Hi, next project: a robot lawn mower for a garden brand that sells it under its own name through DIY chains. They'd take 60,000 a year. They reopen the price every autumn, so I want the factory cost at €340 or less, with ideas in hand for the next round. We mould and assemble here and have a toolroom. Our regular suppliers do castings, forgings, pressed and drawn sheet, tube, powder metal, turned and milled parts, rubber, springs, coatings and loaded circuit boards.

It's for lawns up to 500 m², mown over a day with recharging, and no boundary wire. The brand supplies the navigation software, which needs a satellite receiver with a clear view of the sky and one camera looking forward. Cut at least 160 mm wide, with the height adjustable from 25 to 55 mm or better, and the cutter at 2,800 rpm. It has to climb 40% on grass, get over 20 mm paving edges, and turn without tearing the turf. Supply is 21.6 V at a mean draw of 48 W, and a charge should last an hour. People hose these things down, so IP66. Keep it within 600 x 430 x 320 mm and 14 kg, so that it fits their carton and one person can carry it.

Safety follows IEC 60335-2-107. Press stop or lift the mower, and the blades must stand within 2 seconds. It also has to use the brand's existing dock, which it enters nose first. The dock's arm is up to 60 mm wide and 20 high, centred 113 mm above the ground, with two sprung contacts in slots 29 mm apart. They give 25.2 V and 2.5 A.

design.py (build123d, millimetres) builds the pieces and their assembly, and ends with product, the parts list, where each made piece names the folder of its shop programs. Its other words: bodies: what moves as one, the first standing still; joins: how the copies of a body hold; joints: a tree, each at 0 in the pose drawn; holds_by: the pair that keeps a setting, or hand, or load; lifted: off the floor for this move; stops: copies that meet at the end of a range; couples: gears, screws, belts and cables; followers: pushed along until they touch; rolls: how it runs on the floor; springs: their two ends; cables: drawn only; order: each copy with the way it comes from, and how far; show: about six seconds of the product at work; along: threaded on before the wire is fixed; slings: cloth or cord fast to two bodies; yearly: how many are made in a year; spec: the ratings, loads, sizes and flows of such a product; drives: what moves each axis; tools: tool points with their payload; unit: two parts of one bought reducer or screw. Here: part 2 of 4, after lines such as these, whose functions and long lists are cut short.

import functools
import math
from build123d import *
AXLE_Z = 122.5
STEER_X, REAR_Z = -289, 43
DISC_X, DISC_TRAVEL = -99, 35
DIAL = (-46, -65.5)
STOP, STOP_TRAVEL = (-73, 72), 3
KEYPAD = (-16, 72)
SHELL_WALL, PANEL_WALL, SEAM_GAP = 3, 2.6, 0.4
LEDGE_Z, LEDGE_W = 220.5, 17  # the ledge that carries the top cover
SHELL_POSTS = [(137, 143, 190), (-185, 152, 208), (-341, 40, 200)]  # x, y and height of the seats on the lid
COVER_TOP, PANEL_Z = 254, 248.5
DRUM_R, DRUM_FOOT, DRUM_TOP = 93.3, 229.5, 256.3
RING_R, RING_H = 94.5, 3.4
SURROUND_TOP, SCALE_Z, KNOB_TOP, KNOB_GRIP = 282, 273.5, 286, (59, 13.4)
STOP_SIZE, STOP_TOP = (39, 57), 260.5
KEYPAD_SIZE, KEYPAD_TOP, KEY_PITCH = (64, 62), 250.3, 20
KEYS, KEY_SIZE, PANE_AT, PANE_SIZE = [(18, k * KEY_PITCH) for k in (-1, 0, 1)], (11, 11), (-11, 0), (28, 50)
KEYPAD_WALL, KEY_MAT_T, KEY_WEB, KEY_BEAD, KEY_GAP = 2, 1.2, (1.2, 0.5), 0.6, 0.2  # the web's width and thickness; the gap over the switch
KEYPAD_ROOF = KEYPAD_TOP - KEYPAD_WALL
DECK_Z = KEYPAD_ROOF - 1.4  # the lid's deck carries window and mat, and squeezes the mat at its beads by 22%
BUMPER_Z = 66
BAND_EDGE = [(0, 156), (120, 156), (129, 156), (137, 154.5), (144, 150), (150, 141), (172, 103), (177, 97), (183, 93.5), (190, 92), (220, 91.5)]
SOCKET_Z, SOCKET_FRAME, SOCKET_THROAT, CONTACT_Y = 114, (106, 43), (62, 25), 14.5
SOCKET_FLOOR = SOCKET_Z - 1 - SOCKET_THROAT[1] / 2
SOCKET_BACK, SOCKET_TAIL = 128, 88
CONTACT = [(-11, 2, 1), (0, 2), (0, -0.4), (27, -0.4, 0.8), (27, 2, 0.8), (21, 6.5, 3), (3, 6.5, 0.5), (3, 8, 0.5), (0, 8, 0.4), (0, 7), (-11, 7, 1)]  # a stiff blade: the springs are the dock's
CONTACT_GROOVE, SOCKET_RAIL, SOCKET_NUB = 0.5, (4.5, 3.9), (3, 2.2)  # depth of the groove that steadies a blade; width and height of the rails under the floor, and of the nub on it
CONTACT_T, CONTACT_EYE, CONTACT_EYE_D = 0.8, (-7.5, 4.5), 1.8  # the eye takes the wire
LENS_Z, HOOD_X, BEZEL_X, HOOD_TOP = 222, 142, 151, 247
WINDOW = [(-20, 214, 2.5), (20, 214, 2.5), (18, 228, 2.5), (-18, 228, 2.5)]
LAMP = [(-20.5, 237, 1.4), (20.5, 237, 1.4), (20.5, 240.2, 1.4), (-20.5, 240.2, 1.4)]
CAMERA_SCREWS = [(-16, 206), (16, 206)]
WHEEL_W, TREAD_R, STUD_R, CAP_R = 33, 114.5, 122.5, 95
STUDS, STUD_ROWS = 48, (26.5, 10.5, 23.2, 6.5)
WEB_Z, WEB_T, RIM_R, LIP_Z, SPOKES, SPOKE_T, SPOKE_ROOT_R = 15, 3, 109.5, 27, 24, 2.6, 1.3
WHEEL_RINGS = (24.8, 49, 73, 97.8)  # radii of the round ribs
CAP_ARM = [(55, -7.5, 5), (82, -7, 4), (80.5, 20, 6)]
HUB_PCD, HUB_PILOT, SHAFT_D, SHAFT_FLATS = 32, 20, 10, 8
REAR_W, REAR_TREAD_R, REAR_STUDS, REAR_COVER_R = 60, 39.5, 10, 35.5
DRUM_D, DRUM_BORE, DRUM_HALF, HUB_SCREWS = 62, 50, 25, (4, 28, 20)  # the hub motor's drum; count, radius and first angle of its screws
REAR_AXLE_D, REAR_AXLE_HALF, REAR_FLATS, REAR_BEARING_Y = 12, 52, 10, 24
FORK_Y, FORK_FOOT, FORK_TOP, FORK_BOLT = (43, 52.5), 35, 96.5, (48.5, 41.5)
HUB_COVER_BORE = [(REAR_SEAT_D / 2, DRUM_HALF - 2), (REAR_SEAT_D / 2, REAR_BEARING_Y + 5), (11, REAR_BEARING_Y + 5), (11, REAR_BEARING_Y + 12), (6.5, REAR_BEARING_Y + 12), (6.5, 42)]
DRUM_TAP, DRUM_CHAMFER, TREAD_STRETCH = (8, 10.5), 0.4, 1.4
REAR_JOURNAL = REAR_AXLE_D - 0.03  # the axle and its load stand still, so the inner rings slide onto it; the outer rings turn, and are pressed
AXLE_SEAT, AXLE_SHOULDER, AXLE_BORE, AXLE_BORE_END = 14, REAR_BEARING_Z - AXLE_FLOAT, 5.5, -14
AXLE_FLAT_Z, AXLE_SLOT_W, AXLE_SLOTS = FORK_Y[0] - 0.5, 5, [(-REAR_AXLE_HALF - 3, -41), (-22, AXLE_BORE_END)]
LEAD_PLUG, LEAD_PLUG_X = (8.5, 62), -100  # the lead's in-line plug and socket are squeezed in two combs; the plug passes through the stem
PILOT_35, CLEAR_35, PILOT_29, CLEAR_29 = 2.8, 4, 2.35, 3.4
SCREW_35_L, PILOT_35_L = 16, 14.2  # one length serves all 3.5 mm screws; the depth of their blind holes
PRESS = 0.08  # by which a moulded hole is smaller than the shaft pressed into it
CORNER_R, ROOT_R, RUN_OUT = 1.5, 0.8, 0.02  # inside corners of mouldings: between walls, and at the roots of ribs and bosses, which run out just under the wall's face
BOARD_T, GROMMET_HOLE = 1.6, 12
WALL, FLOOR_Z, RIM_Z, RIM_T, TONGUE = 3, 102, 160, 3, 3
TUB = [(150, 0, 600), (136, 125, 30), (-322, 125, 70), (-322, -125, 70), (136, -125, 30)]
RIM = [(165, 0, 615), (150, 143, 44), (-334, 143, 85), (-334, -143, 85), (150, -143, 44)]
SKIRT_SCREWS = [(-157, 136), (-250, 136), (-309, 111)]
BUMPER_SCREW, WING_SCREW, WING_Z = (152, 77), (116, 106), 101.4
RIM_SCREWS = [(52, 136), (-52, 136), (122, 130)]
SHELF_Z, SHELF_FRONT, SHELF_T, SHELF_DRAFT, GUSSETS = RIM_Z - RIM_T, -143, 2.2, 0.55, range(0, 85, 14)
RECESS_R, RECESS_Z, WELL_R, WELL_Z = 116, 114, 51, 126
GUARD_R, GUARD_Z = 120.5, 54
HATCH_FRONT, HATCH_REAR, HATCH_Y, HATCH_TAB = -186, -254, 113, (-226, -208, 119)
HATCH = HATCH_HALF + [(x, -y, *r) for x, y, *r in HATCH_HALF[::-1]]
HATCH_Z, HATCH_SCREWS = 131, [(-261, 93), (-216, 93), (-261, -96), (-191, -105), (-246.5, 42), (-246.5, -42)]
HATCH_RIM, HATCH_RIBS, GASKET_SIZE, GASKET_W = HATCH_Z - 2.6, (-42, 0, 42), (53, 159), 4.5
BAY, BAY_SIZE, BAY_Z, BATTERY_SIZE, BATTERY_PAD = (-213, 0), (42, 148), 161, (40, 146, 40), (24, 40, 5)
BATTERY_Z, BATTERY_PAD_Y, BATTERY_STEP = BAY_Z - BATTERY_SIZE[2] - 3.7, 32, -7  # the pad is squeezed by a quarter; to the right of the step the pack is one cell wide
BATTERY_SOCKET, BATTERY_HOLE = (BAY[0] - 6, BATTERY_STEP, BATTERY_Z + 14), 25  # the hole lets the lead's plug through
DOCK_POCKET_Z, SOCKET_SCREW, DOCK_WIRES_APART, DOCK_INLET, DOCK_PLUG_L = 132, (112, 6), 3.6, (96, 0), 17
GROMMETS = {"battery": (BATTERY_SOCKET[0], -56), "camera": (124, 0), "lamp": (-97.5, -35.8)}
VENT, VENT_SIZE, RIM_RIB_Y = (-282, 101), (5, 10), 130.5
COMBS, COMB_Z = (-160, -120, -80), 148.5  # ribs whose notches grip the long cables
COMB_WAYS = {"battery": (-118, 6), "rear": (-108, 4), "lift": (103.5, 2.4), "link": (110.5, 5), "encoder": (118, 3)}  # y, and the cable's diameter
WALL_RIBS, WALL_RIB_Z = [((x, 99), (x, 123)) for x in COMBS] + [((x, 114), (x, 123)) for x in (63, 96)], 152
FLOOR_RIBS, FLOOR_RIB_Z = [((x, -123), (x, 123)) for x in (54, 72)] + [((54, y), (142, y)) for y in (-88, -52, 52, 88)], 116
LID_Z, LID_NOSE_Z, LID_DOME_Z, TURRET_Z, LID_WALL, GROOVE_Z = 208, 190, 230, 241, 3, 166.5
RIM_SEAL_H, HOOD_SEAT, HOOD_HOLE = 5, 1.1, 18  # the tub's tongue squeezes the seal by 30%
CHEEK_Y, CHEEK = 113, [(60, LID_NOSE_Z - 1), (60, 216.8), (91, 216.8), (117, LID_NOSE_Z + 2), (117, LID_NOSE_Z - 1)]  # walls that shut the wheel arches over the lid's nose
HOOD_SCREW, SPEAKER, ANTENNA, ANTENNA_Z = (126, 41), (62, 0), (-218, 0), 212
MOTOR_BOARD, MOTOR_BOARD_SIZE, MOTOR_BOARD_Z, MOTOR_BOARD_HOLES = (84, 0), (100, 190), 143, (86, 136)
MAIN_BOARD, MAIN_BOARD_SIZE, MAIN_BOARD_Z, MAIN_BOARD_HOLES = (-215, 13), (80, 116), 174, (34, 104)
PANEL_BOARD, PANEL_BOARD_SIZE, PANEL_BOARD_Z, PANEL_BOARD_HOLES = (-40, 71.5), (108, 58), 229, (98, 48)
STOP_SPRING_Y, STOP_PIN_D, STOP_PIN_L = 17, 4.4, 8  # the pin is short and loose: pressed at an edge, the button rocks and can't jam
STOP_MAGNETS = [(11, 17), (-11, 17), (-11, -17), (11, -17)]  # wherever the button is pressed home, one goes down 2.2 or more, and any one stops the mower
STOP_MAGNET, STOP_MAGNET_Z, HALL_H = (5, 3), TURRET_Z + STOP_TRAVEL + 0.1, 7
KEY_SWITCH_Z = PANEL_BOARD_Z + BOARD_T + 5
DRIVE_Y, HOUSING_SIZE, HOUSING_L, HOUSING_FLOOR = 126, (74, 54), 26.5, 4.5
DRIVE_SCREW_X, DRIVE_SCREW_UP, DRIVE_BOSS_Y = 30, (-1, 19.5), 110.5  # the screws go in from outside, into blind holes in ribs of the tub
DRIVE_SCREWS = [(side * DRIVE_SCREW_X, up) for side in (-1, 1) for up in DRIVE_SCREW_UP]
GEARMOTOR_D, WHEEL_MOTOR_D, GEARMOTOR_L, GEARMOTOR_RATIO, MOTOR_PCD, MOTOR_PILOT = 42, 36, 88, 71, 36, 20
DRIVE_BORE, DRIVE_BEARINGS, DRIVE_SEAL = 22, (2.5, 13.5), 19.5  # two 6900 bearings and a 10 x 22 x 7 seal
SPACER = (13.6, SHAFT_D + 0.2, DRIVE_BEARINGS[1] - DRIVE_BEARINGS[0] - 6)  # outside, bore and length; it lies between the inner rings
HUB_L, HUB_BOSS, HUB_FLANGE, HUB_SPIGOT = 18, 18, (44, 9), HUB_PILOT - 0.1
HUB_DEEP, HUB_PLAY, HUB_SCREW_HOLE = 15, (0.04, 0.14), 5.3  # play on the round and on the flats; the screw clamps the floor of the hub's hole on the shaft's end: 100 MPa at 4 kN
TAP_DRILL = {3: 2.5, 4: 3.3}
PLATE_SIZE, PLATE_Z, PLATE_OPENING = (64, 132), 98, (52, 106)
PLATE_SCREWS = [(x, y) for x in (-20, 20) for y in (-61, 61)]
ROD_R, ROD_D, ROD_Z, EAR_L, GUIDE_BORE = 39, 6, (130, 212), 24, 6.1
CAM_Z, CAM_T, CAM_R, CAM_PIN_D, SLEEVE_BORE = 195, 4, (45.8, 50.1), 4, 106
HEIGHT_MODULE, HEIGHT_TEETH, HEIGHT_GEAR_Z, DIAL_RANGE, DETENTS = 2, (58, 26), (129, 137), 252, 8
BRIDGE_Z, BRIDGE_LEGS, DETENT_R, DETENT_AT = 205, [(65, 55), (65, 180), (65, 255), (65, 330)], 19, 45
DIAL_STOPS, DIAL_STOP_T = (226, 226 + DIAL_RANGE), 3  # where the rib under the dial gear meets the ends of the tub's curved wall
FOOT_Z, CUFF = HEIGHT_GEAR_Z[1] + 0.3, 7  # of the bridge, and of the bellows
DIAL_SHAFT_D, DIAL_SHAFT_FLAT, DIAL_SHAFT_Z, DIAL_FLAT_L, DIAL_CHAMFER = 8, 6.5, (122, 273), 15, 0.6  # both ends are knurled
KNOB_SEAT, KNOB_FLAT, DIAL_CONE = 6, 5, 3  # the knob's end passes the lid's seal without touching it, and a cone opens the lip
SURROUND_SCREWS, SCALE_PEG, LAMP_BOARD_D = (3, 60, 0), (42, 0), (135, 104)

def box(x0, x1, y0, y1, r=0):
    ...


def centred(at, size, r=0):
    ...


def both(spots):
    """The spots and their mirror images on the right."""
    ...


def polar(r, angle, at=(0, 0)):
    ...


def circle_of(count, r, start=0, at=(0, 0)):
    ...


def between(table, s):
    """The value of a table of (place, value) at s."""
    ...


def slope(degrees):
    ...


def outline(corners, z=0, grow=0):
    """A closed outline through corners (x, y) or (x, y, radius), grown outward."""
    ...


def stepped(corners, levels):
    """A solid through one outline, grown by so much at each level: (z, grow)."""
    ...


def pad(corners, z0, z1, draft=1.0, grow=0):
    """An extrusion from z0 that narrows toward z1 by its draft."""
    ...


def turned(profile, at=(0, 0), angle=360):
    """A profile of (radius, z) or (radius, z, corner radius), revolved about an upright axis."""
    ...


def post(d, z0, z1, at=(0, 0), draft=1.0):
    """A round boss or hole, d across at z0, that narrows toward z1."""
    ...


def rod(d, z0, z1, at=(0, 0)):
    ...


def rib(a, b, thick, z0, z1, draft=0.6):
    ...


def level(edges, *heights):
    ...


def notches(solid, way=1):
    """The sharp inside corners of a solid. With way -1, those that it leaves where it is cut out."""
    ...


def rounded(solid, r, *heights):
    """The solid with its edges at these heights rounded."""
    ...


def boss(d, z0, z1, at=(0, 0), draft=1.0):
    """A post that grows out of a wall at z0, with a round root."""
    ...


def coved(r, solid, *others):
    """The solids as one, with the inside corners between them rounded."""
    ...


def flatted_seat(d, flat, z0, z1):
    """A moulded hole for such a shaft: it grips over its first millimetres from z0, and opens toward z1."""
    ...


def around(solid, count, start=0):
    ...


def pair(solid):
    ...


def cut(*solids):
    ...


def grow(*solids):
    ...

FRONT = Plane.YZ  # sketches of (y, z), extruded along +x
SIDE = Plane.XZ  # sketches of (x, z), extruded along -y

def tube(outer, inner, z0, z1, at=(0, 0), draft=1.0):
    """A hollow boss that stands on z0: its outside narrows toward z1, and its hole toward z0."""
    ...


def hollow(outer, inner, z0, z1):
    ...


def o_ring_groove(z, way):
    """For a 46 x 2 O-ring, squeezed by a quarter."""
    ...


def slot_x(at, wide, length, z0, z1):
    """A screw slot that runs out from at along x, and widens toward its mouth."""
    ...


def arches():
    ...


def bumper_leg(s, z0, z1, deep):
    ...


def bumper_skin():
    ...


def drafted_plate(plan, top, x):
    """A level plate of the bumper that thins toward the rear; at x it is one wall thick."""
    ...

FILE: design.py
def make_bumper():
    skin = bumper_skin()
    middle = lambda z: [tuple(p)[:2] for p in [bumper_leg(s, z, z, 1.6 if z < between(BAND_EDGE, s) - 2 else 2.6)[0] for s in range(60, 168, 9)]]
    x, y = BUMPER_SCREW
    with BuildPart() as bumper:
        grow(skin)
        cut(*arches())
        cut(SIDE * pad([(100, 50), (140, 50), (140, BUMPER_Z - 0.5), (124.5, BUMPER_Z + 1, 9), (124, 90), (100, 90)], -200, 200, 0))
        shelf = [p for p in middle(WING_Z - 1) if p[1] < 146]
        grow(*pair(drafted_plate(shelf + [(83, shelf[-1][1] - 1.5), (83, 127), (104, 126), (104, 97), (138, 96), (143, shelf[0][1] + 1)], WING_Z, WING_SCREW[0])))
        tab = [p for p in middle(SHELF_Z - 1) if abs(p[1] - y) < 14]
        grow(*pair(drafted_plate(tab + [(x - 5, tab[-1][1] - 1), (x - 3, tab[0][1] + 1)], SHELF_Z - 0.08, x)))
        cut(*[slot_x(at, CLEAR_35, -25, SHELF_Z - 8, SHELF_Z + 2) for at in both([BUMPER_SCREW])], *[slot_x(at, 11, -25, WING_Z - 8, WING_Z + 2) for at in both([BUMPER_SCREW])])
        cut(*[slot_x(at, CLEAR_35, -25, WING_Z - 8, WING_Z + 2) for at in both([WING_SCREW])])
        cut(FRONT * pad(centred((0, SOCKET_Z), SOCKET_FRAME, 9), 185, 165, 1, 0.45))
        fillet([edge for edge in notches(bumper.part) if edge.length > 10], 1.2)
    return bumper.part


# Camera, charging socket and controls


def hood_section(x, top, grown=0, foot=1):
    half = lambda z: 33 - (z - 205) * 0.15
    return FRONT * outline([(-33, LID_NOSE_Z, foot), (33, LID_NOSE_Z, foot), (33, 205, 20), (half(top), top, 4.5), (-half(top), top, 4.5), (-33, 205, 20)], x, grown)


def hood_blank():
    x, y = HOOD_SCREW
    with BuildPart() as hood:
        grow(Solid.make_loft([hood_section(HOOD_X, HOOD_TOP), hood_section(131, HOOD_TOP - 0.6, -0.15), hood_section(107.5, 214, -0.45)], ruled=True))
        grow(*pair(FRONT * pad(box(31.3, y + 6, LID_NOSE_Z, LID_NOSE_Z + 2.75), HOOD_X, x - 6, 0.55)))
        room = Solid.make_loft([hood_section(HOOD_X + 1, HOOD_TOP, -2.2, 4), hood_section(132, HOOD_TOP - 0.6, -2.35, 4), hood_section(109.7, 215.4, -2.65, 4)], ruled=True)
        cut(room.fillet(ROOT_R, room.edges().group_by(Axis.X)[0]))
        cut(Solid.make_loft([hood_section(HOOD_X, HOOD_TOP, -1.05), hood_section(HOOD_X - 1.2, HOOD_TOP, -1.1)], ruled=True))  # takes the bezel's tongue
        cut(*[slot_x(at, CLEAR_35, -12, LID_NOSE_Z - 1, LID_NOSE_Z + 4) for at in both([HOOD_SCREW])])
    return hood.part


def hood_hole():
    """Round the lid's grommet."""
    return post(HOOD_HOLE, LID_NOSE_Z - 1, LID_NOSE_Z + 4, GROMMETS["camera"])


def make_camera_hood():
    with BuildPart() as hood:
        grow(hood_blank())
        cut(hood_hole())
    return hood.part


def make_camera_bezel():
    with BuildPart() as bezel:
        grow(Solid.make_loft([hood_section(HOOD_X, HOOD_TOP), hood_section(BEZEL_X - 2.2, HOOD_TOP, -0.2), hood_section(BEZEL_X, HOOD_TOP, -2.4)], ruled=True))
        grow(Solid.make_loft([hood_section(HOOD_X, HOOD_TOP, -1.15), hood_section(HOOD_X - 1.2, HOOD_TOP, -1.2)], ruled=True))  # the tongue that is welded
        cut(Solid.make_loft([hood_section(HOOD_X - 2, HOOD_TOP, -2.2, 4), hood_section(BEZEL_X - 2.2, HOOD_TOP, -2.5, 4)], ruled=True))
        fillet([edge for edge in notches(bezel.part) if edge.center().X > HOOD_X + 1], 1.1)
        cut(FRONT * pad(WINDOW, BEZEL_X - 3, BEZEL_X + 1, 0), FRONT * pad(LAMP, BEZEL_X - 3, BEZEL_X + 1, 0))
        cut(*[FRONT * pad(box(-24, 24, z - 0.6, z + 0.6, 0.5), BEZEL_X + 0.1, BEZEL_X - 0.5, 15) for z in (209.5, 234.5)])
        grow(*[FRONT * tube(5.6, 1.8, BEZEL_X - 2, HOOD_X - 1, at) for at in CAMERA_SCREWS])
    return bezel.part


def make_camera_window():
    with BuildPart() as window:
        grow(FRONT * pad(WINDOW, BEZEL_X - 2.2, BEZEL_X - 0.6, 0, -0.1), FRONT * pad(WINDOW, BEZEL_X - 3.4, BEZEL_X - 2.2, 0, 2))
    return window.part


def make_camera():
    with BuildPart() as camera:
        grow(FRONT * pad(box(-21, 21, 202, 232, 2), HOOD_X - 2.6, HOOD_X - 1, 0), FRONT * pad(WINDOW, HOOD_X - 1, HOOD_X + 2, 0, 1))
        grow(FRONT * turned([(0, HOOD_X), (6.8, HOOD_X), (6.8, 147.4), (4.6, 147.4), (4.2, 146.5), (0, 147.3)], (0, LENS_Z)))
        grow(FRONT * pad(box(-6, 6, 206, 211), HOOD_X - 7, HOOD_X - 2.6, 0))  # its socket
        cut(*[FRONT * rod(2.5, HOOD_X - 4, HOOD_X, at) for at in CAMERA_SCREWS])
    return camera.part


def make_camera_lamp():
    with BuildPart() as lamp:
        grow(FRONT * pad(LAMP, BEZEL_X - 2.2, BEZEL_X + 0.2, 0, -0.1), FRONT * pad(LAMP, BEZEL_X - 4.2, BEZEL_X - 2.2, 0, 1.5))
    return lamp.part


def make_charging_socket():
    frame, throat = centred((0, SOCKET_Z), SOCKET_FRAME, 9), centred((0, SOCKET_Z - 1), SOCKET_THROAT, 4)
    mouth = centred((0, SOCKET_Z), (SOCKET_FRAME[0] - 10, SOCKET_FRAME[1] - 7), 5)
    through = lambda *sections: FRONT * Solid.make_loft([outline(*section) for section in sections], ruled=True)
    rail, under = SOCKET_RAIL
    face = stepped([(180, 0, 700), (174.5, 70), (190, 70), (190, -70), (174.5, -70)][::-1], [(88, 0), (140, 0)])
    with BuildPart() as socket:
        grow(FRONT * pad(frame, 179, 170, 0.8), through((mouth, 171, 1.5), (throat, 157, 2.4), (throat, SOCKET_BACK - 2.4, 2)))
        fillet([edge for edge in notches(socket.part) if edge.center().X > 165], 1.2)
        grow(*pair(FRONT * pad(box(CONTACT_Y - rail / 2, CONTACT_Y + rail / 2, SOCKET_FLOOR - under, SOCKET_FLOOR + 0.3), 166, SOCKET_TAIL, 0.55)))
        cut(Pos(-2.2, 0, 0) * face.rotate(Axis((178, 0, SOCKET_Z), (0, 1, 0)), 5))
        funnel = through((mouth, 180, 0.3), (mouth, 172.5), (throat, 158), (throat, SOCKET_BACK, -0.4))
        cut(funnel.fillet(1.2, funnel.edges().group_by(Axis.X)[0]))
        cut(*pair(FRONT * pad(box(CONTACT_Y - CONTACT_T / 2 - 0.05, CONTACT_Y + CONTACT_T / 2 + 0.05, SOCKET_FLOOR - CONTACT_GROOVE, SOCKET_FLOOR + 1.8), SOCKET_BACK, 166, -0.55)))
        grow(FRONT * pad(centred((0, SOCKET_FLOOR + 0.6), SOCKET_NUB), SOCKET_BACK - 1, 157, 0.55))
        tail = box(-27, 27, SOCKET_FLOOR - 1.7, SOCKET_FLOOR + 1.13)
        grow(FRONT * pad(tail, SOCKET_BACK - 2, SOCKET_TAIL, 0.55))
        fillet([edge for edge in notches(socket.part) if edge.center().X < SOCKET_BACK and edge.length > 50], ROOT_R)
        cut(*[slot_x(at, CLEAR_35, -30, 95, 104) for at in both([SOCKET_SCREW])])
        cut(*[FRONT * pad(centred((y, SOCKET_FLOOR + 4.5), (CONTACT_T - PRESS, 5)), SOCKET_BACK - 3, SOCKET_BACK + 1, 0) for y in (-CONTACT_Y, CONTACT_Y)])
    return socket.part


def make_charging_contact():
    """x runs forward from the socket's back wall, y up from its floor."""
    with BuildPart() as contact:
        with BuildSketch():
            add(Face(outline(CONTACT)))
            with Locations(CONTACT_EYE):
                Circle(CONTACT_EYE_D / 2, mode=Mode.SUBTRACT)
        extrude(amount=CONTACT_T)
    return contact.part


def make_dial_surround():
    foot = DRUM_TOP + RING_H
    with BuildPart() as surround:
        with BuildSketch(Plane.XZ):
            add(Face(outline([(93.78, foot), (93.8, foot + 0.7), (93.78, foot + 2.2), (92.8, 267.3, 1), (53.5, SURROUND_TOP, 2), (51.5, SURROUND_TOP, 1), (46, SCALE_Z + 1), (46, SCALE_Z), (48.2, SCALE_Z),
                              (52.6, SURROUND_TOP - 2.3, 1), (90.6, 265.6, 1), (91.4, foot)])))
        revolve(axis=Axis.Z)
        seat = DRUM_TOP + BOARD_T
        under = turned([(54, seat), (70, seat), (70, 274.6), (54, 280.6)])
        grow(*[post(6.6, SURROUND_TOP, seat, at) & under for at in circle_of(*SURROUND_SCREWS)])
        cut(*[post(PILOT_29, seat, seat + 18, at, 0.5) for at in circle_of(*SURROUND_SCREWS)])
    return surround.part


def make_light_ring():
    top = DRUM_TOP + RING_H
    with BuildPart() as ring:
        with BuildSketch(Plane.XZ):
            add(Face(outline([(69, DRUM_TOP), (RING_R, DRUM_TOP), (RING_R - 0.1, top), (91.2, top), (91, top + 1.5), (89.6, top + 1.5), (89.4, top), (69.1, top)])))
        revolve(axis=Axis.Z)
    return ring.part


def make_dial_scale():
    with BuildPart() as scale:
        with BuildSketch(Plane.XZ):
            add(Face(outline([(49.5, SCALE_Z), (37, SCALE_Z, 3), (26, 265.5, 3), (8, 265.5), (8, 263.5), (23.8, 263.5, 1), (24, DRUM_TOP), (25.6, DRUM_TOP), (25.8, 263.5, 0.5), (26.8, 263.6),
                              (37.8, SCALE_Z - 2, 2), (49.5, SCALE_Z - 2)])))
        revolve(axis=Axis.Z)
        grow(post(4.2, SCALE_Z - 1, DRUM_TOP - 2.4, polar(*SCALE_PEG), 0.6))
        tick = lambda k: pad(box(39 if k % 10 == 0 else 41, 44, -0.45, 0.45), SCALE_Z, SCALE_Z - 0.4, 10)  # one a millimetre, a long one for each centimetre
        cut(*[tick(k).rotate(Axis.Z, 180 + k * DIAL_RANGE / DISC_TRAVEL) for k in range(DISC_TRAVEL + 1)])
    return scale.part


def make_knob():
    grip, foot, roof = centred((0, 0), KNOB_GRIP, 4), 269.5, KNOB_TOP - 2.2
    with BuildPart() as knob:
        grow(turned([(0, 266), (23.4, 266), (23.5, foot), (23.1, 270.8, 1), (0, 271.5)]), stepped(grip, [(foot, 0), (KNOB_TOP - 1.5, -0.4), (KNOB_TOP, -1.9)]))
        cut(post(43, 265, 268.7))
        grow(post(KNOB_SEAT + 4.8, 269, DIAL_SHAFT_Z[1] - DIAL_FLAT_L, draft=0.6))
        cut(*[pad(box(side * x0, side * x1, -4.5, 4.5, 1), 268, roof, 1.5) for side in (-1, 1) for x0, x1 in ((5.6, 21), (23.9, 27.2))])
        cut(*flatted_seat(KNOB_SEAT - PRESS, KNOB_FLAT - PRESS, DIAL_SHAFT_Z[1], 257), post(3.6, DIAL_SHAFT_Z[1] - 1, roof))  # the shaft's knurl takes up the draft
        cut(*[post(1.4, KNOB_TOP, 273, (x, side * 6.6), 0.6) for x in range(-24, 25, 3) for side in (-1, 1)])
        cut(pad(box(-25, -11, -0.8, 0.8, 0.6), KNOB_TOP, KNOB_TOP - 0.4, 10))  # the pointer
    return knob.part


def make_stop_button():
    cap, flange, foot = centred((0, 0), STOP_SIZE, 6), PANEL_Z - PANEL_WALL, TURRET_Z + STOP_TRAVEL
    with BuildPart() as button:
        grow(stepped(cap, [(foot, 0), (STOP_TOP - 3.5, -0.2), (STOP_TOP, -4)]), pad(cap, foot, flange, 0, 2.2))
        fillet(notches(button.part), 0.6)
        cut(rounded(stepped(cap, [(foot, -2), (STOP_TOP - 4.4, -2.2), (STOP_TOP - 2.2, -4.6)]), 1.2, STOP_TOP - 4.4, STOP_TOP - 2.2))
        grow(*[post(4.6, STOP_TOP - 2, STOP_TOP - 7, (0, side * STOP_SPRING_Y)) for side in (-1, 1)])
        grow(boss(8.6, STOP_TOP - 2.2, foot + 0.5, draft=0.6))  # rides on the lid's pin
        cut(post(STOP_PIN_D + 0.6, foot + 0.5, STOP_TOP - 2.2, draft=0.55))
        for at in STOP_MAGNETS:
            grow(tube(8.2, 3.6, STOP_TOP - 1.8, STOP_MAGNET_Z, at))
            cut(rod(STOP_MAGNET[0] + 0.15, STOP_MAGNET_Z - 1, STOP_MAGNET_Z + STOP_MAGNET[1], at))
    return button.part

def make_keypad():
    plan = centred((0, 0), KEYPAD_SIZE, 9)
    with BuildPart() as keypad:
        grow(stepped(plan, [(TURRET_Z, 0.1), (KEYPAD_TOP - 1.3, 0), (KEYPAD_TOP, -1.6)]))
        cut(rounded(pad(plan, TURRET_Z - 1, KEYPAD_ROOF, 1, -KEYPAD_WALL), 0.6, KEYPAD_ROOF), pad(centred(PANE_AT, PANE_SIZE, 3), KEYPAD_ROOF, KEYPAD_TOP, 0))
        cut(*[stepped(centred(at, KEY_SIZE, 2.5), [(KEYPAD_ROOF, KEY_WEB[0]), (KEYPAD_ROOF + 1, 0.3), (KEYPAD_TOP, 0.25)]) for at in KEYS])  # the bevel frees the key's web
    return keypad.part


def make_display_window():
    plan = centred(PANE_AT, PANE_SIZE, 3)
    with BuildPart() as window:
        grow(pad(plan, KEYPAD_ROOF, KEYPAD_TOP - 0.3, 1, -0.1), pad(plan, DECK_Z, KEYPAD_ROOF, 1, 2.6))
    return window.part


def make_key_mat():
    """Three keys on thin webs, each with a plunger over its switch and a bead round it. The sheet lies between the keypad and the lid's deck."""
    under, (wide, thick) = KEYPAD_ROOF - KEY_MAT_T, KEY_WEB
    with BuildPart() as mat:
        grow(pad(box(8, 28.4, -28.3, 28.3, 5.6), under, KEYPAD_ROOF, 0))
        for at in KEYS:
            key = centred(at, KEY_SIZE, 2.5)
            grow(stepped(key, [(KEYPAD_ROOF, 0), (KEYPAD_TOP + 0.1, -0.1), (KEYPAD_TOP + 0.5, -0.6)]))
            grow(pad(key, under, under - KEY_BEAD, 25, wide + 1.5) - pad(key, under, under - KEY_BEAD, -25, wide + 0.5))
            cut(pad(key, under, KEYPAD_ROOF - thick, 5, wide))
            grow(post(6.4, KEYPAD_ROOF - thick, KEY_SWITCH_Z + KEY_GAP, at, 6))
    return mat.part


# Chassis


def corners_of(at, size):
    return [(x, y) for x, y, _ in centred(at, size)]


def on_disc(r, angle):
    return polar(r, angle, (DISC_X, 0))


def on_stem(spots):
    return [(STEER_X + x, y) for x, y in spots]


def disc_recess(wall=0):
    """The dome over the cutting disc."""
    return turned([(0, FLOOR_Z - 2), (RECESS_R + 2 + 1.4 * wall, FLOOR_Z - 2), (RECESS_R - 13 + 0.4 * wall, RECESS_Z + wall, 14 + wall), (0, RECESS_Z + wall)], (DISC_X, 0))


def tub_pockets(wall=0):
    """What is sunk into the tub from below; with a wall, what stands up inside it."""
    low = FLOOR_Z - 2
    front = [(-240, 130), (-52, 130), (-52, 62, 8), (-27, 29, 6), (-5, 27, 12), (-5, -27, 12), (-27, -29, 6), (-52, -62, 8), (-52, -130), (-240, -130)]
    return [disc_recess(wall) & pad(front, low - 1, RECESS_Z + 4, 5, wall),
            post(2 * (WELL_R + wall) + 0.8, RECESS_Z - 1, WELL_Z + wall, (DISC_X, 0), 1.5),
            pad(HATCH, low, HATCH_Z + wall, 1, wall + 0.7), pad(centred(BAY, BAY_SIZE, 6), HATCH_Z - 1, BAY_Z + wall, 1, wall),
            pad(box(82, 170, -38, 38, 9), low, DOCK_POCKET_Z + wall, 2, wall),
            *[pad(centred(at, (21, 24), 2), low, FLOOR_Z + 6 + wall, 2, wall) for at in both([(33.5, 109), (-33.5, 109)])]]


def hump(wall=0):
    """The trough of a gearmotor."""
    return SIDE * turned([(0, -33 - wall), (23 - wall, -33 - wall), (26 - wall, -36 - wall), (26 - wall, -124 + wall), (0, -124.6 + wall)], (0, AXLE_Z))


TUB_BLIND_HOLES = ([(at, HATCH_Z, HATCH_Z + WALL, PILOT_35, PILOT_35_L) for at in HATCH_SCREWS] + [(at, WING_Z, FLOOR_Z + WALL, PILOT_35, PILOT_35_L) for at in both([WING_SCREW])]
                   + [(at, FLOOR_Z, FLOOR_Z + WALL, PILOT_29, 11) for at in on_stem(PLATE_SCREWS)])  # place, mouth, root of the boss, diameter and depth
TUB_BOSSES = ([(on_disc(*leg), RECESS_Z + WALL, FOOT_Z, PILOT_35) for leg in BRIDGE_LEGS] + [(at, FLOOR_Z + WALL, MOTOR_BOARD_Z, PILOT_29) for at in corners_of(MOTOR_BOARD, MOTOR_BOARD_HOLES)]
              + [(at, BAY_Z + WALL, MAIN_BOARD_Z, PILOT_29) for at in corners_of(MAIN_BOARD, MAIN_BOARD_HOLES)])  # place, root, top and hole


def tub_room():
    """The space inside the tub."""
    floor, (recess, well, hatch, bay, dock, *small) = FLOOR_Z + WALL, tub_pockets(WALL)
    under = pad(box(-340, 180, -140, 140), FLOOR_Z - 5, floor - RUN_OUT, 0)
    with BuildPart() as room:
        grow(pad(TUB, RIM_Z + TONGUE + 1, floor, 1, -WALL + 0.07))
        cut(dock)
        fillet([edge for edge in notches(room.part, -1) if edge.center().Z < RIM_Z], CORNER_R)
        cut(*[half for a, b in WALL_RIBS for half in pair(rib(a, b, 2.2, FLOOR_Z + 1, WALL_RIB_Z, 0.52))])
        fillet([edge for edge in notches(room.part, -1) if edge.center().Z < RIM_Z], ROOT_R)
        cut(coved(CORNER_R, coved(2 * CORNER_R, under, recess, well), hatch, bay))
        cut(coved(CORNER_R, under, *small))
        cut(coved(ROOT_R, under, *[rib(a, b, 2.2, FLOOR_Z + 1, FLOOR_RIB_Z, 0.52) for a, b in FLOOR_RIBS]))
        grow(*pair(hump(WALL) & pad(box(-19, 19, -130, 130), 90, floor + CORNER_R, 0)))
        cut(*[boss(pilot + 4.5, root, z + deep + 2.5, at) for at, z, root, pilot, deep in TUB_BLIND_HOLES],
            *[half for side in (-1, 1) for half in pair(rib((side * DRIVE_SCREW_X, DRIVE_BOSS_Y), (side * DRIVE_SCREW_X, 124), 8, FLOOR_Z + 7, AXLE_Z + DRIVE_SCREW_UP[1] + 3.8, 0.52))])
    return room.part


@functools.cache
def tub_blank():
    """The tub without the holes that its side cores form."""
    roofs = [(RECESS_Z, CORNER_R), (WELL_Z, CORNER_R), (HATCH_Z, 1), (BAY_Z, 1), (DOCK_POCKET_Z, CORNER_R)]
    guard = turned([(GUARD_R - 2, FLOOR_Z + 1), (GUARD_R + 2, FLOOR_Z + 1), (GUARD_R + 1.2, GUARD_Z - 2), (GUARD_R - 1.2, GUARD_Z - 2)], (DISC_X, 0))
    with BuildPart() as tub:
        grow(pad(TUB, RIM_Z, FLOOR_Z, 1), pad(TUB, RIM_Z, RIM_Z + TONGUE, 3), pad(RIM, RIM_Z - RIM_T, RIM_Z, 0))
        fillet(level(notches(tub.part), SHELF_Z), CORNER_R)
        grow(guard & SIDE * pad([(-182, 110), (-70, 110), (-79, GUARD_Z, 12), (-179, GUARD_Z + 2.5, 4)], -130, 130, 0))
        fillet(notches(tub.part), 1.2)
        grow(*pair(hump() & pad(box(-60, 60, -130, 130), 90, FLOOR_Z + WALL + 0.5, 0)), tub_pockets(WALL)[3])
        grow(*pair(rib((SHELF_FRONT + 3, RIM_RIB_Y), (83, RIM_RIB_Y), 2, RIM_Z - 1, SHELF_Z - 1.9, 2)))
        seat = [(HOUSING_SIZE[0] / 2 + 0.5, 122.6, AXLE_Z - HOUSING_SIZE[1] / 2), (HOUSING_SIZE[0] / 2 + 1.5, 121.6, RIM_Z - 1)]
        grow(*pair(Solid.make_loft([outline(box(-half, half, back, DRIVE_Y), z) for half, back, z in seat], ruled=True)))
        for pocket, (z, r) in zip(tub_pockets(), roofs):
            cut(rounded(pocket, r, z))
        cut(*tub_pockets()[len(roofs):])
        cut(tub_room())
        grow(*cutter_seat(), *[boss(pilot + 4 + 2 * (z1 - z0) * slope(0.6), z0, z1, at, 0.6) for at, z0, z1, pilot in TUB_BOSSES],
             *[boss(7.6, DOCK_POCKET_Z, SOCKET_FLOOR + 1, at, 0.6) for at in both([SOCKET_SCREW])], *[post(7.6, FLOOR_Z + 1, WING_Z, at) for at in both([WING_SCREW])])
        cut(*tub_holes())
    return tub.part


def cutter_seat():
    """Spigot of the bellows, journal of the sleeve, sockets of the rods and of the dial gear, and the dial's stop."""
    top, middle, sector = WELL_Z + WALL, (DISC_X, 0), [DIAL, *[polar(40, angle, DIAL) for angle in DIAL_STOPS]]
    journal = [(49, top - 1), (SLEEVE_BORE / 2 - 0.44, top - 1), (SLEEVE_BORE / 2 - 0.5, top + 5), (50.3, top + 5), (50.24, top - RUN_OUT, ROOT_R), (49, top - RUN_OUT)]
    return [boss(71.8, WELL_Z, WELL_Z - 8, middle, 0.7), turned(journal, middle), *[post(11.4, top - 1, top + 10, at) for at in both([(DISC_X, ROD_R)])],
            tube(18.4, 13.3, FLOOR_Z + 2, top, DIAL, 0.6) - tub_pockets(WALL / 2)[0],
            tube(33, 27, RECESS_Z + 2, top + 4, DIAL, 0.6) & pad(sector, top + 4, RECESS_Z + 2, -0.6, -DIAL_STOP_T / 2)]


def tub_holes():
    """Notches for the cables, holes for the screws, and openings."""
    top = WELL_Z + WALL
    holes = [pad(centred((x, y), (4, d - 0.2)), COMB_Z - d / 2, WALL_RIB_Z + 1, -0.6) for x in COMBS for y, d in COMB_WAYS.values()]
    holes += [pad(centred((LEAD_PLUG_X, COMB_WAYS["rear"][0]), LEAD_PLUG[::-1]), COMB_Z - LEAD_PLUG[0] / 2, WALL_RIB_Z + 1, -0.6, -0.25)]
    holes += [post(65.8, top + 1, WELL_Z - 9, (DISC_X, 0), 0.6), *[rod(ROD_D + 0.05, ROD_Z[0], top + 11, at) for at in both([(DISC_X, ROD_R)])]]
    holes += [post(pilot, z1, max(z0, z1 - 20), at, 0.55) for at, z0, z1, pilot in TUB_BOSSES]
    holes += [post(3.6, FLOOR_Z - 1, MOTOR_BOARD_Z - 22.5, at, 0.6) for at in corners_of(MOTOR_BOARD, MOTOR_BOARD_HOLES)]
    holes += [hole for at in both([SOCKET_SCREW]) for hole in (post(PILOT_35, SOCKET_FLOOR + 1, SOCKET_FLOOR + 18, at, 0.55), post(3.6, DOCK_POCKET_Z + WALL + 1, SOCKET_FLOOR + 20.5, at, 0.6))]
    holes += [post(pilot, z, z + deep, at, 0.55) for at, z, _, pilot, deep in TUB_BLIND_HOLES]
    holes += [rod(CLEAR_35, RIM_Z - 4, RIM_Z + 1, at) for at in both(RIM_SCREWS + SKIRT_SCREWS + [BUMPER_SCREW])] + [rod(12, RIM_Z - 4, RIM_Z + 1, (x, y)) for x, y, _ in both(SHELL_POSTS)]
    holes += [pad(opening, FLOOR_Z - 1, FLOOR_Z + WALL + CORNER_R, 0) for opening in (centred((STEER_X, 0), PLATE_OPENING, 5), centred(VENT, VENT_SIZE, 0.5))]
    return holes + [rod(BATTERY_HOLE, BAY_Z - 1, BAY_Z + WALL + 1, GROMMETS["battery"]), rod(GROMMET_HOLE + 0.2, DOCK_POCKET_Z - 1, DOCK_POCKET_Z + WALL + 1, DOCK_INLET)]


def tub_side_holes():
    """The left gearmotor's opening, the blind holes for its housing's screws, and the slots that core their ribs."""
    (low, high), end = [AXLE_Z + up for up in DRIVE_SCREW_UP], DRIVE_BOSS_Y + 2.5
    slots = [box(side * DRIVE_SCREW_X - 1.7, side * DRIVE_SCREW_X + 1.7, z0, z1, 1) for side in (-1, 1) for z0, z1 in ((FLOOR_Z + 9.5, low - 3.8), (low + 3.8, high - 3.8))]
    return ([SIDE * post(GEARMOTOR_D + 0.4, -119, -DRIVE_Y - 1, (0, AXLE_Z), -0.6)] + [SIDE * pad(slot, -DRIVE_Y - 1, -end, 1) for slot in slots]
            + [SIDE * post(PILOT_35, -DRIVE_Y - 1, -end, (x, AXLE_Z + up), 0.55) for x, up in DRIVE_SCREWS])


def make_tub():
    with BuildPart() as tub:
        grow(tub_blank())
        cut(*[hole for left in tub_side_holes() for hole in pair(left)])
    return tub.part


def lid_body(wall=0):
    """The lid above its rim, or with a wall the room inside it."""
    nose = SIDE * pad([(84, LID_Z + 5), (100, LID_NOSE_Z), (190, LID_NOSE_Z), (190, LID_Z + 5)], -140, 140, 0, wall)
    low = RIM_Z + 5 - 6 * (wall > 0)
    main = pad(TUB, low, LID_Z - wall, 1.5, -4.6 - wall + (RIM_Z + 5 - low) * slope(1.5)) - nose
    dome, turret = pad(box(-268, 40, -92, 92, 45), LID_Z - 4, LID_DOME_Z - wall, 3, -wall), pad(box(-100, 20, 36.5, 106.5, 10), LID_Z - 4, TURRET_Z - wall, 1, 0.6 - wall)
    if wall:
        main = main.solid().fillet(CORNER_R, [edge for edge in notches(main, -1) if edge.center().Z > RIM_Z])
        return main.fuse(rounded(dome, CORNER_R, LID_DOME_Z - wall), rounded(turret, 1, TURRET_Z - wall))
    return coved(CORNER_R, main, rounded(dome, CORNER_R + LID_WALL, LID_DOME_Z), turret)


def make_lid():
    screws = both(RIM_SCREWS + SKIRT_SCREWS + [BUMPER_SCREW])
    with BuildPart() as lid:
        grow(coved(CORNER_R, pad(RIM, RIM_Z, RIM_Z + RIM_T, 0), pad(TUB, RIM_Z + 1, GROOVE_Z + LID_WALL, 2, 4.4), lid_body()))
        roof, deck, deck_under = LID_DOME_Z - LID_WALL, centred(KEYPAD, KEYPAD_SIZE, 9), DECK_Z - PANEL_WALL
        grow(*[boss(7.5, RIM_Z + RIM_T, RIM_Z + PILOT_35_L + 2.2, at) for at in screws], pad(deck, TURRET_Z - 1, DECK_Z, 1, -KEYPAD_WALL - 0.1))  # the keypad is glued over the deck
        grow(*[part for x, y, z in both(SHELL_POSTS) for part in (post(14.6, RIM_Z, z, (x, y), 0.8), rib((min(max(x, -320), 125), min(max(y, -128), 128)), (x, y), 13, RIM_Z, RIM_Z + RIM_T, 0))])
        grow(*pair(rib((CHEEK[0][0], CHEEK_Y), (CHEEK[-1][0], CHEEK_Y), 2.6, LID_NOSE_Z - 1, LEDGE_Z) & SIDE * pad(CHEEK, -CHEEK_Y - 2, 2 - CHEEK_Y, 0)))
        cut(lid_body(LID_WALL), rounded(pad(deck, TURRET_Z - LID_WALL - 1.1, deck_under, 1, -KEYPAD_WALL - 2.08), 1, deck_under))
        cut(rounded(pad(TUB, RIM_Z - 1, GROOVE_Z, 1.5, 1.7) - pad(TUB, RIM_Z - 2, GROOVE_Z + 1, -1.5, -4.7), ROOT_R, GROOVE_Z))  # the seal's groove
        cut(*[post(PILOT_35, RIM_Z, RIM_Z + PILOT_35_L, at, 0.5) for at in screws],
            *[hole for x, y, z in both(SHELL_POSTS) for hole in (post(10, RIM_Z - 1, z - LID_WALL, (x, y), 0.8), rod(CLEAR_35, z - 4, z + 1, (x, y)))])
        cut(Pos(*KEYPAD) * pad(centred(PANE_AT, PANE_SIZE, 3), deck_under, DECK_Z, 0), *[Pos(*KEYPAD) * rod(7.4, deck_under, DECK_Z, at) for at in KEYS])
        marks = (KEYPAD_SIZE[0] / 2 - 0.2, TURRET_Z), (PANE_AT[0] + PANE_SIZE[0] / 2 + 2.6, DECK_Z)
        cut(*[Pos(*KEYPAD) * pad(centred((x, 0), (3, 6), 0.6), z, z - 0.7, 3) for x, z in marks])  # room for the gate marks of keypad and window
        hanging = [(at, DECK_Z if at[0] > KEYPAD[0] else TURRET_Z, PANEL_BOARD_Z + BOARD_T) for at in corners_of(PANEL_BOARD, PANEL_BOARD_HOLES)]
        hanging += [(at, LID_DOME_Z, ANTENNA_Z + 1) for at in circle_of(3, 31, 0, ANTENNA)]
        grow(*[post(6.4, z1 - 2, z0, at) for at, z1, z0 in hanging], *[boss(7.6, LID_NOSE_Z - LID_WALL, LID_NOSE_Z - PILOT_35_L - 2.2, at) for at in both([HOOD_SCREW])])
        cut(*[post(PILOT_29, z0, z1 - 1.6, at, 0.5) for at, z1, z0 in hanging], *[post(PILOT_35, LID_NOSE_Z, LID_NOSE_Z - PILOT_35_L, at, 0.5) for at in both([HOOD_SCREW])])
        grow(boss(27, LID_DOME_Z, LID_DOME_Z + 7, DIAL), *[post(4.6, TURRET_Z - 1, TURRET_Z + 5, (STOP[0], STOP[1] + side * STOP_SPRING_Y)) for side in (-1, 1)])
        grow(post(STOP_PIN_D, TURRET_Z - 1, TURRET_Z + STOP_PIN_L, STOP, 0.55))
        cut(rod(22, LID_DOME_Z, LID_DOME_Z + 8, DIAL), rod(DIAL_SHAFT_D + 2, roof - 1, LID_DOME_Z, DIAL))  # the seat of an 8 x 22 x 7 seal
        grow(tube(39.6, 36.4, LID_Z - 2, LID_Z - LID_WALL - 2.5, SPEAKER))
        cut(*[rod(3, LID_Z - 4, LID_Z + 1, at) for at in circle_of(6, 9, 0, SPEAKER) + [SPEAKER]])
        seat = pad(HOOD_GASKET[0], LID_NOSE_Z - HOOD_SEAT, LID_NOSE_Z, 0, 0.2) - pad(HOOD_GASKET[1], LID_NOSE_Z - HOOD_SEAT, LID_NOSE_Z, 0, -0.2)
        cut(Pos(*GROMMETS["camera"]) * seat)
        cut(rod(GROMMET_HOLE, LID_NOSE_Z - 4, LID_NOSE_Z + 1, GROMMETS["camera"]), rod(GROMMET_HOLE, roof - 1, LID_DOME_Z + 1, GROMMETS["lamp"]))
    return lid.part


def make_rim_seal():
    foot = GROOVE_Z - RIM_SEAL_H
    with BuildPart() as seal:
        grow(pad(TUB, foot, GROOVE_Z, 1.5, 1.8))  # a little wider than the lid's groove, where it stays when the lid is lifted
        cut(pad(TUB, foot, GROOVE_Z, -1.5, -4.8))
        fillet(level(seal.edges(), GROOVE_Z), ROOT_R)
    return seal.part


# Outline, opening and thickness. Solid lands beside each gasket leave it two thirds of that
HATCH_GASKET = centred((0, 0), GASKET_SIZE, 6), centred((0, 0), [side - 2 * GASKET_W for side in GASKET_SIZE], 4), 4
PLATE_GASKET = centred((0, 0), (60, 114), 8), centred((0, 0), PLATE_OPENING, 5), 1.5
HOOD_GASKET = centred((0, 0), (26, 26), 8), centred((0, 0), (HOOD_HOLE, HOOD_HOLE), 4), 2


def make_hatch():
    """Walls and ribs make the gasket's land; the pack stands on the lower ribs inside it."""
    rear, end = BAY[0] - (GASKET_SIZE[0] - GASKET_W) / 2, (GASKET_SIZE[1] - GASKET_W) / 2
    land = [((rear, -HATCH_Y), (rear, HATCH_Y)), *[((HATCH_REAR - 18, y), (HATCH_FRONT, y)) for y in (-end, end)], *[((HATCH_REAR, y), (rear, y)) for y in HATCH_RIBS]]
    corners = lambda: [edge for edge in notches(room.part, -1) if edge.center().Z < HATCH_RIM]
    with BuildPart() as room:
        grow(pad([corner if corner[-1] > 4 else corner[:2] for corner in HATCH], HATCH_Z, FLOOR_Z + PANEL_WALL, 0.6, -PANEL_WALL))
        cut(*[post(13, FLOOR_Z, HATCH_Z + 1, at) for at in HATCH_SCREWS], *[rib(a, b, 2.6, FLOOR_Z, HATCH_Z + 1) for a, b in land])
        cut(*[rib((rear, y), (HATCH_FRONT, y), 2.2, FLOOR_Z, BATTERY_Z) for y in HATCH_RIBS])
        fillet([edge for edge in corners() if edge.center().X > rear], 1.2)
        fillet(corners(), ROOT_R)
        cut(disc_recess(PANEL_WALL))
        fillet(corners(), 0.7)
    with BuildPart() as hatch:
        grow(pad(HATCH, HATCH_RIM, FLOOR_Z, 0.6))
        cut(disc_recess(), room.part)
        grow(*[post(11, HATCH_RIM - 1, HATCH_Z, at) for at in HATCH_SCREWS])
        cut(*[post(8.4, FLOOR_Z - 1, HATCH_Z - WALL, at) for at in HATCH_SCREWS], *[rod(CLEAR_35, HATCH_Z - 4, HATCH_Z + 1, at) for at in HATCH_SCREWS])
    return hatch.part


def frame_gasket(outer, inner, thick):
    with BuildPart() as gasket:
        with BuildSketch():
            add(Face(outline(outer)))
            add(Face(outline(inner)), mode=Mode.SUBTRACT)
        extrude(amount=thick)
    return gasket.part


def make_hatch_gasket():
    return frame_gasket(*HATCH_GASKET)


def make_plate_gasket():
    return frame_gasket(*PLATE_GASKET)


def make_hood_gasket():
    return frame_gasket(*HOOD_GASKET)


def make_battery_pad():
    with BuildPart() as foam:
        with BuildSketch():
            RectangleRounded(*BATTERY_PAD[:2], 4)
        extrude(amount=BATTERY_PAD[2])
    return foam.part


# Front wheels and their drives


def wheel_pocket(r0, r1, floor):
    """Between two spokes and two round ribs, rounded in all its corners."""
    half = 180 / SPOKES
    apex = (SPOKE_T / 2 / math.sin(math.radians(half)), 0)
    with BuildPart() as pocket:
        with BuildSketch(Plane.XY.offset(2)) as plan:
            Circle(r1)
            Circle(r0, mode=Mode.SUBTRACT)
            Polygon(apex, polar(2 * RIM_R, -half, apex), polar(2 * RIM_R, half, apex), align=None, mode=Mode.INTERSECT)
            fillet([corner for corner in plan.vertices() if abs(corner.Y) > 1], SPOKE_ROOT_R + 0.5)
        extrude(amount=floor - 2, taper=0.8)
        fillet(pocket.edges().group_by(Axis.Z)[-1], SPOKE_ROOT_R)
    return pocket.part.solid().rotate(Axis.Z, half)


def wheel_blank():
    """The wheel body without the pockets between its ribs."""
    web, hub = WEB_Z + WEB_T, WHEEL_RINGS[0]
    with BuildPart() as blank:
        with BuildSketch(Plane.XZ):
            add(Face(outline([(HUB_PILOT / 2, WEB_Z), (hub - 1.6, WEB_Z, 1.1), (hub - 1.4, 2), (RIM_R, 2), (RIM_R - 0.4, LIP_Z, 1.5), (96.2, LIP_Z), (96, web, CORNER_R), (HUB_PILOT / 2, web)])))
        revolve(axis=Axis.Z)
        grow(pad(box(90, 97, -2, 2), web - 1, web + 3, 3))  # clocks the cap
        cut(*[rod(4.5, WEB_Z - 1, web + 1, at) for at in circle_of(3, HUB_PCD / 2)])
    return blank.part


def make_wheel_body():
    pockets = [wheel_pocket(r0 + SPOKE_T / 2, r1 - SPOKE_T / 2, WEB_Z) for r0, r1 in zip(WHEEL_RINGS, WHEEL_RINGS[1:])]
    pockets.append(wheel_pocket(WHEEL_RINGS[-1] + SPOKE_T / 2, RIM_R - 3.5, LIP_Z - 3.5))
    with BuildPart() as body:
        grow(wheel_blank())
        cut(*[copy for pocket in pockets for copy in around(pocket, SPOKES)])
    return body.part


def make_tread():
    stud = Solid.make_loft([FRONT * outline(centred((0, 0), size, 0), r) for size, r in (((9.8, 10.6), TREAD_R - 0.6), ((4.6, 5.6), STUD_R - 0.02))], ruled=True)
    with BuildPart() as tread:
        with BuildSketch(Plane.XZ):
            add(Face(outline([(RIM_R - 3.5, 0), (TREAD_R, 0), (TREAD_R, WHEEL_W - 0.6), (TREAD_R - 0.6, WHEEL_W), (CAP_R + 0.1, WHEEL_W), (CAP_R, LIP_Z), (RIM_R - 0.4, LIP_Z, 1.5), (RIM_R, 2), (RIM_R - 3.5, 2)])))
        revolve(axis=Axis.Z)
        grow(*[stud.translate((0, 0, STUD_ROWS[k % 4])).rotate(Axis.Z, k * 360 / STUDS) for k in range(STUDS)])
    return tread.part


def cap_body(wall=0):
    """The domed cap with its five-armed recess and middle boss."""
    star = [(*polar(math.hypot(x, y), math.degrees(math.atan2(y, x)) + 72 * k), r) for k in range(5) for x, y, r in CAP_ARM]
    low, edge, crown, floor = WEB_Z + WEB_T - wall, WHEEL_W - 0.3 - wall, WHEEL_W + 4.6 - wall, WHEEL_W - 4.2 - wall
    r = CAP_R - 0.2 - wall
    dome = Wire([Edge.make_line((0, 0, low), (r - 0.25, 0, low)), Edge.make_line((r - 0.25, 0, low), (r, 0, LIP_Z - 1)), Edge.make_line((r, 0, LIP_Z - 1), (r - 0.1, 0, edge)),
                 Edge.make_three_point_arc((r - 0.1, 0, edge), (r / 2, 0, crown - (crown - edge) / 4), (0, 0, crown)), Edge.make_line((0, 0, crown), (0, 0, low))]) if not wall else Wire(
        [Edge.make_line((0, 0, low), (r - 0.2, 0, low)), Edge.make_line((r - 0.2, 0, low), (r - 0.45, 0, edge)),
         Edge.make_three_point_arc((r - 0.45, 0, edge), (r / 2, 0, crown - (crown - edge) / 4), (0, 0, crown)), Edge.make_line((0, 0, crown), (0, 0, low))])
    tips = [(x, y, r if math.hypot(x, y) < 60 else 8) for x, y, r in star]
    recess = Solid.make_loft([outline(tips, floor, -6.5 + wall / 2), outline(star, floor + 5.5, -0.5 + wall / 2), outline(star, floor + 11, 0.8 + wall / 2)], ruled=True)
    recess = recess if wall else rounded(recess, 2, floor)
    boss = turned([(0, floor - 1), (30.5 - wall * 0.8, floor - 1), (28 - wall * 0.8, crown - 2.5), (25 - wall / 2, crown + 0.4), (0, crown + 0.4)])
    return (Solid.revolve(Face(dome), 360, Axis.Z) - recess).fuse(boss)


def make_wheel_cap():
    with BuildPart() as cap:
        grow(cap_body(), turned([(CAP_R - 1, LIP_Z - 5), (CAP_R + 0.7, LIP_Z - 1), (CAP_R + 0.7, LIP_Z), (CAP_R - 1, LIP_Z)]))  # the bead snaps under the tread's lip
        fillet([edge for edge in level(notches(cap.part), WHEEL_W - 4.2) if edge.is_closed], 1)
        room = cap_body(2).solid()
        room = room.fillet(1, [edge for edge in notches(room, -1) if edge.is_closed and edge.center().Z > LIP_Z])
        cut(room.fillet(1, [edge for edge in notches(room, -1) if edge.center().Z > LIP_Z]))
        cut(pad(box(89, 97, -2.4, 2.4), WEB_Z + WEB_T - 1, WEB_Z + WEB_T + 3.5, 3))
    return cap.part


def hub_blank(holes=TAP_DRILL[4]):
    with BuildPart() as hub:
        with BuildSketch(Plane.XZ):
            add(Face(outline([(0, 0), (HUB_BOSS / 2 - 0.6, 0), (HUB_BOSS / 2 - 0.2, 0.4), (HUB_BOSS / 2, 0.4), (HUB_BOSS / 2, HUB_FLANGE[1]), (HUB_FLANGE[0] / 2, HUB_FLANGE[1]), (HUB_FLANGE[0] / 2, WEB_Z),
                              (HUB_SPIGOT / 2, WEB_Z), (HUB_SPIGOT / 2, HUB_L - 0.5), (HUB_SPIGOT / 2 - 0.2, HUB_L - 0.5), (HUB_SPIGOT / 2 - 0.7, HUB_L), (0, HUB_L)])))
        revolve(axis=Axis.Z)
        cut(two_flats(-1, HUB_DEEP, HUB_PLAY), *hub_holes(holes, -1, HUB_L + 1))
    return hub.part


def two_flats(z0, z1, play=(0, 0)):
    """The end of a motor's shaft."""
    return rod(SHAFT_D + play[0], z0, z1) & pad(centred((0, 0), (SHAFT_FLATS + play[1], 2 * SHAFT_D)), z0, z1, 0)


def hub_holes(d, z0, z1):
    return [rod(HUB_SCREW_HOLE, z0, z1), *[rod(d, z0, z1, at) for at in circle_of(3, HUB_PCD / 2)]]


def make_hub():
    """Carries a front wheel or the cutting disc on a 10 mm shaft with two flats; three holes are tapped M4."""
    return hub_blank(4)


def drive_casting():
    plan = centred((0, 0), HOUSING_SIZE, 4)
    with BuildPart() as room:
        grow(pad(plan, HOUSING_L + 1, HOUSING_FLOOR, 2, -2.4))
        cut(post(28.4, 4, HOUSING_L + 2, draft=2))
    with BuildPart() as casting:
        grow(stepped(plan, [(0, -0.1), (2, 0), (HOUSING_L, -0.45)]))
        cut(room.part, o_ring_groove(0, 1))
        cut(turned([(0, -1), (9.2, -1), (9.4, 3.2), (10.1, 3.2), (10.5, HOUSING_L + 1), (0, HOUSING_L + 1)]))  # cored, to be bored
    return casting.part


def make_drive_housing():
    with BuildPart() as housing:
        grow(drive_casting())
        cut(turned([(0, -1), (MOTOR_PILOT / 2, -1), (MOTOR_PILOT / 2, DRIVE_BEARINGS[0]), (DRIVE_BORE / 2, DRIVE_BEARINGS[0]), (DRIVE_BORE / 2, HOUSING_L - 0.5), (DRIVE_BORE / 2 + 0.5, HOUSING_L), (0, HOUSING_L)]))
        cut(*[rod(4.5, -1, 5, at) for at in circle_of(4, MOTOR_PCD / 2, 45)], *[rod(CLEAR_35, -1, 5, at) for at in DRIVE_SCREWS])
    return housing.part


def make_bearing_spacer():
    """Backs the first inner ring on the second while the shaft goes in, so that no force passes the balls."""
    outside, bore, length = SPACER
    with BuildPart() as spacer:
        with BuildSketch():
            Circle(outside / 2)
            Circle(bore / 2, mode=Mode.SUBTRACT)
        extrude(amount=length)
    return spacer.part

# Steered rear wheel. Its pieces turn about their own z, which lies along the axle


def make_rear_tread():
    half = REAR_W / 2
    stud = lambda long, wide: Solid.make_loft([FRONT * outline([(-long / 2, 0), (-long / 3.4, -wide / 2), (long / 3.4, -wide / 2), (long / 2, 0), (long / 3.4, wide / 2), (-long / 3.4, wide / 2)], r, g)
                                               for r, g in ((REAR_TREAD_R - 2, 1.4), (REAR_Z + 1, -1.2))], ruled=True) & rod(2 * REAR_Z, -half, half)
    middle = stud(18, 13) - hollow(2 * REAR_Z + 2, 2 * REAR_Z - 4.4, -1.2, 1.2)
    with BuildPart() as tread:
        grow(rod(2 * REAR_TREAD_R, -half, half))
        grow(*around(middle, REAR_STUDS, 18), *[s for z in (-18, 18) for s in around(stud(15, 11).translate((0, 0, z)), REAR_STUDS)])
        cut(rod(DRUM_D - TREAD_STRETCH, -half, half), *[cover_rim(0.1).rotate(Axis.X, turn) for turn in (0, 180)])
    return tread.part


def cover_rim(play=0):
    """The rim of a hub cover, whose six lugs key the tread."""
    rim = post(2 * (REAR_COVER_R - 1.5 + play), REAR_W / 2 + play, DRUM_HALF, draft=2)
    lug = pad([polar(r, a) for r, a in ((30, -13), (REAR_COVER_R + 1, -13), (REAR_COVER_R + 1, 13), (30, 13))], REAR_W / 2 + play, DRUM_HALF, 2, play)
    return rim.fuse(*around(lug, 6)).clean()


def hub_cover_casting():
    with BuildPart() as cover:
        grow(cover_rim(), turned([(0, DRUM_HALF - 2), (DRUM_BORE / 2 - 0.15, DRUM_HALF - 2), (DRUM_BORE / 2 - 0.05, DRUM_HALF), (23.4, 30), (23.1, 33), (20.3, 33), (20, 38.5), (10.3, 38.5), (10, 42), (0, 42)]))
        cut(turned([(15, DRUM_HALF - 3), (21.6, DRUM_HALF - 3), (21, 29.5), (17.5, 30), (17.2, 35.5), (15.6, 35.5)]))
        cut(turned([(0, DRUM_HALF - 3), (11.4, DRUM_HALF - 3), (11.2, 28.4), (10.4, 28.4), (10.2, 35.4), (6, 35.4), (5.8, 43), (0, 43)]))  # cored, to be bored
    return cover.part


def make_hub_cover():
    with BuildPart() as cover:
        grow(hub_cover_casting())
        cut(turned([(0, DRUM_HALF - 2), *HUB_COVER_BORE, (0, 42)]))
        cut(*[turned([(0, 20), (1.7, 20), (1.7, 28.25), (3.45, 30), (0, 30)], at) for at in circle_of(*HUB_SCREWS)])
    return cover.part


def make_hub_drum():
    with BuildPart() as drum:
        with BuildSketch(Plane.XY.offset(-DRUM_HALF)):
            Circle(DRUM_D / 2)
            Circle(DRUM_BORE / 2, mode=Mode.SUBTRACT)
        extrude(amount=2 * DRUM_HALF)
        chamfer(drum.edges().filter_by(GeomType.CIRCLE), DRUM_CHAMFER)
        for turn in (0, 180):
            cut(*[tapped(3, DRUM_HALF, *DRUM_TAP, at).rotate(Axis.X, turn) for at in circle_of(*HUB_SCREWS)])
    return drum.part


def tapped(d, z, thread, deep, at):
    """A blind tapped hole, down from z."""
    core = TAP_DRILL[d] / 2
    return turned([(0, z), (d / 2, z), (d / 2, z - thread), (core, z - thread), (core, z - deep), (0, z - deep - core * 0.6)], at)


def make_rear_axle():
    """The lead leaves the stator by a window, runs out through the bore toward -z and up through a slot."""
    r, end = REAR_JOURNAL / 2, REAR_AXLE_HALF
    half = [(AXLE_SEAT / 2, AXLE_SHOULDER), (r, AXLE_SHOULDER), (r, end - 0.5), (r - 0.5, end), (0, end)]
    with BuildPart() as axle:
        with BuildSketch(Plane.XZ):
            Polygon(*[(x, -z) for x, z in half[::-1]], *half, align=None)
        revolve(axis=Axis.Z)
        cut(turned([(0, -end), (AXLE_BORE / 2, -end), (AXLE_BORE / 2, AXLE_BORE_END), (0, AXLE_BORE_END + 0.3 * AXLE_BORE)]))
        cut(*[pad(box(sx * REAR_FLATS / 2, sx * 8, -8, 8), sz * AXLE_FLAT_Z, sz * (end + 1), 0) for sx in (-1, 1) for sz in (-1, 1)])
        cut(*[FRONT * rod(3.4, -8, 8, (FORK_BOLT[1] - REAR_Z, side * FORK_BOLT[0])) for side in (-1, 1)])
        cut(*[SIDE * pad(box(-AXLE_SLOT_W / 2, AXLE_SLOT_W / 2, z0, z1, AXLE_SLOT_W / 2 - 0.01), -1, -8, 0) for z0, z1 in AXLE_SLOTS])
    return axle.part
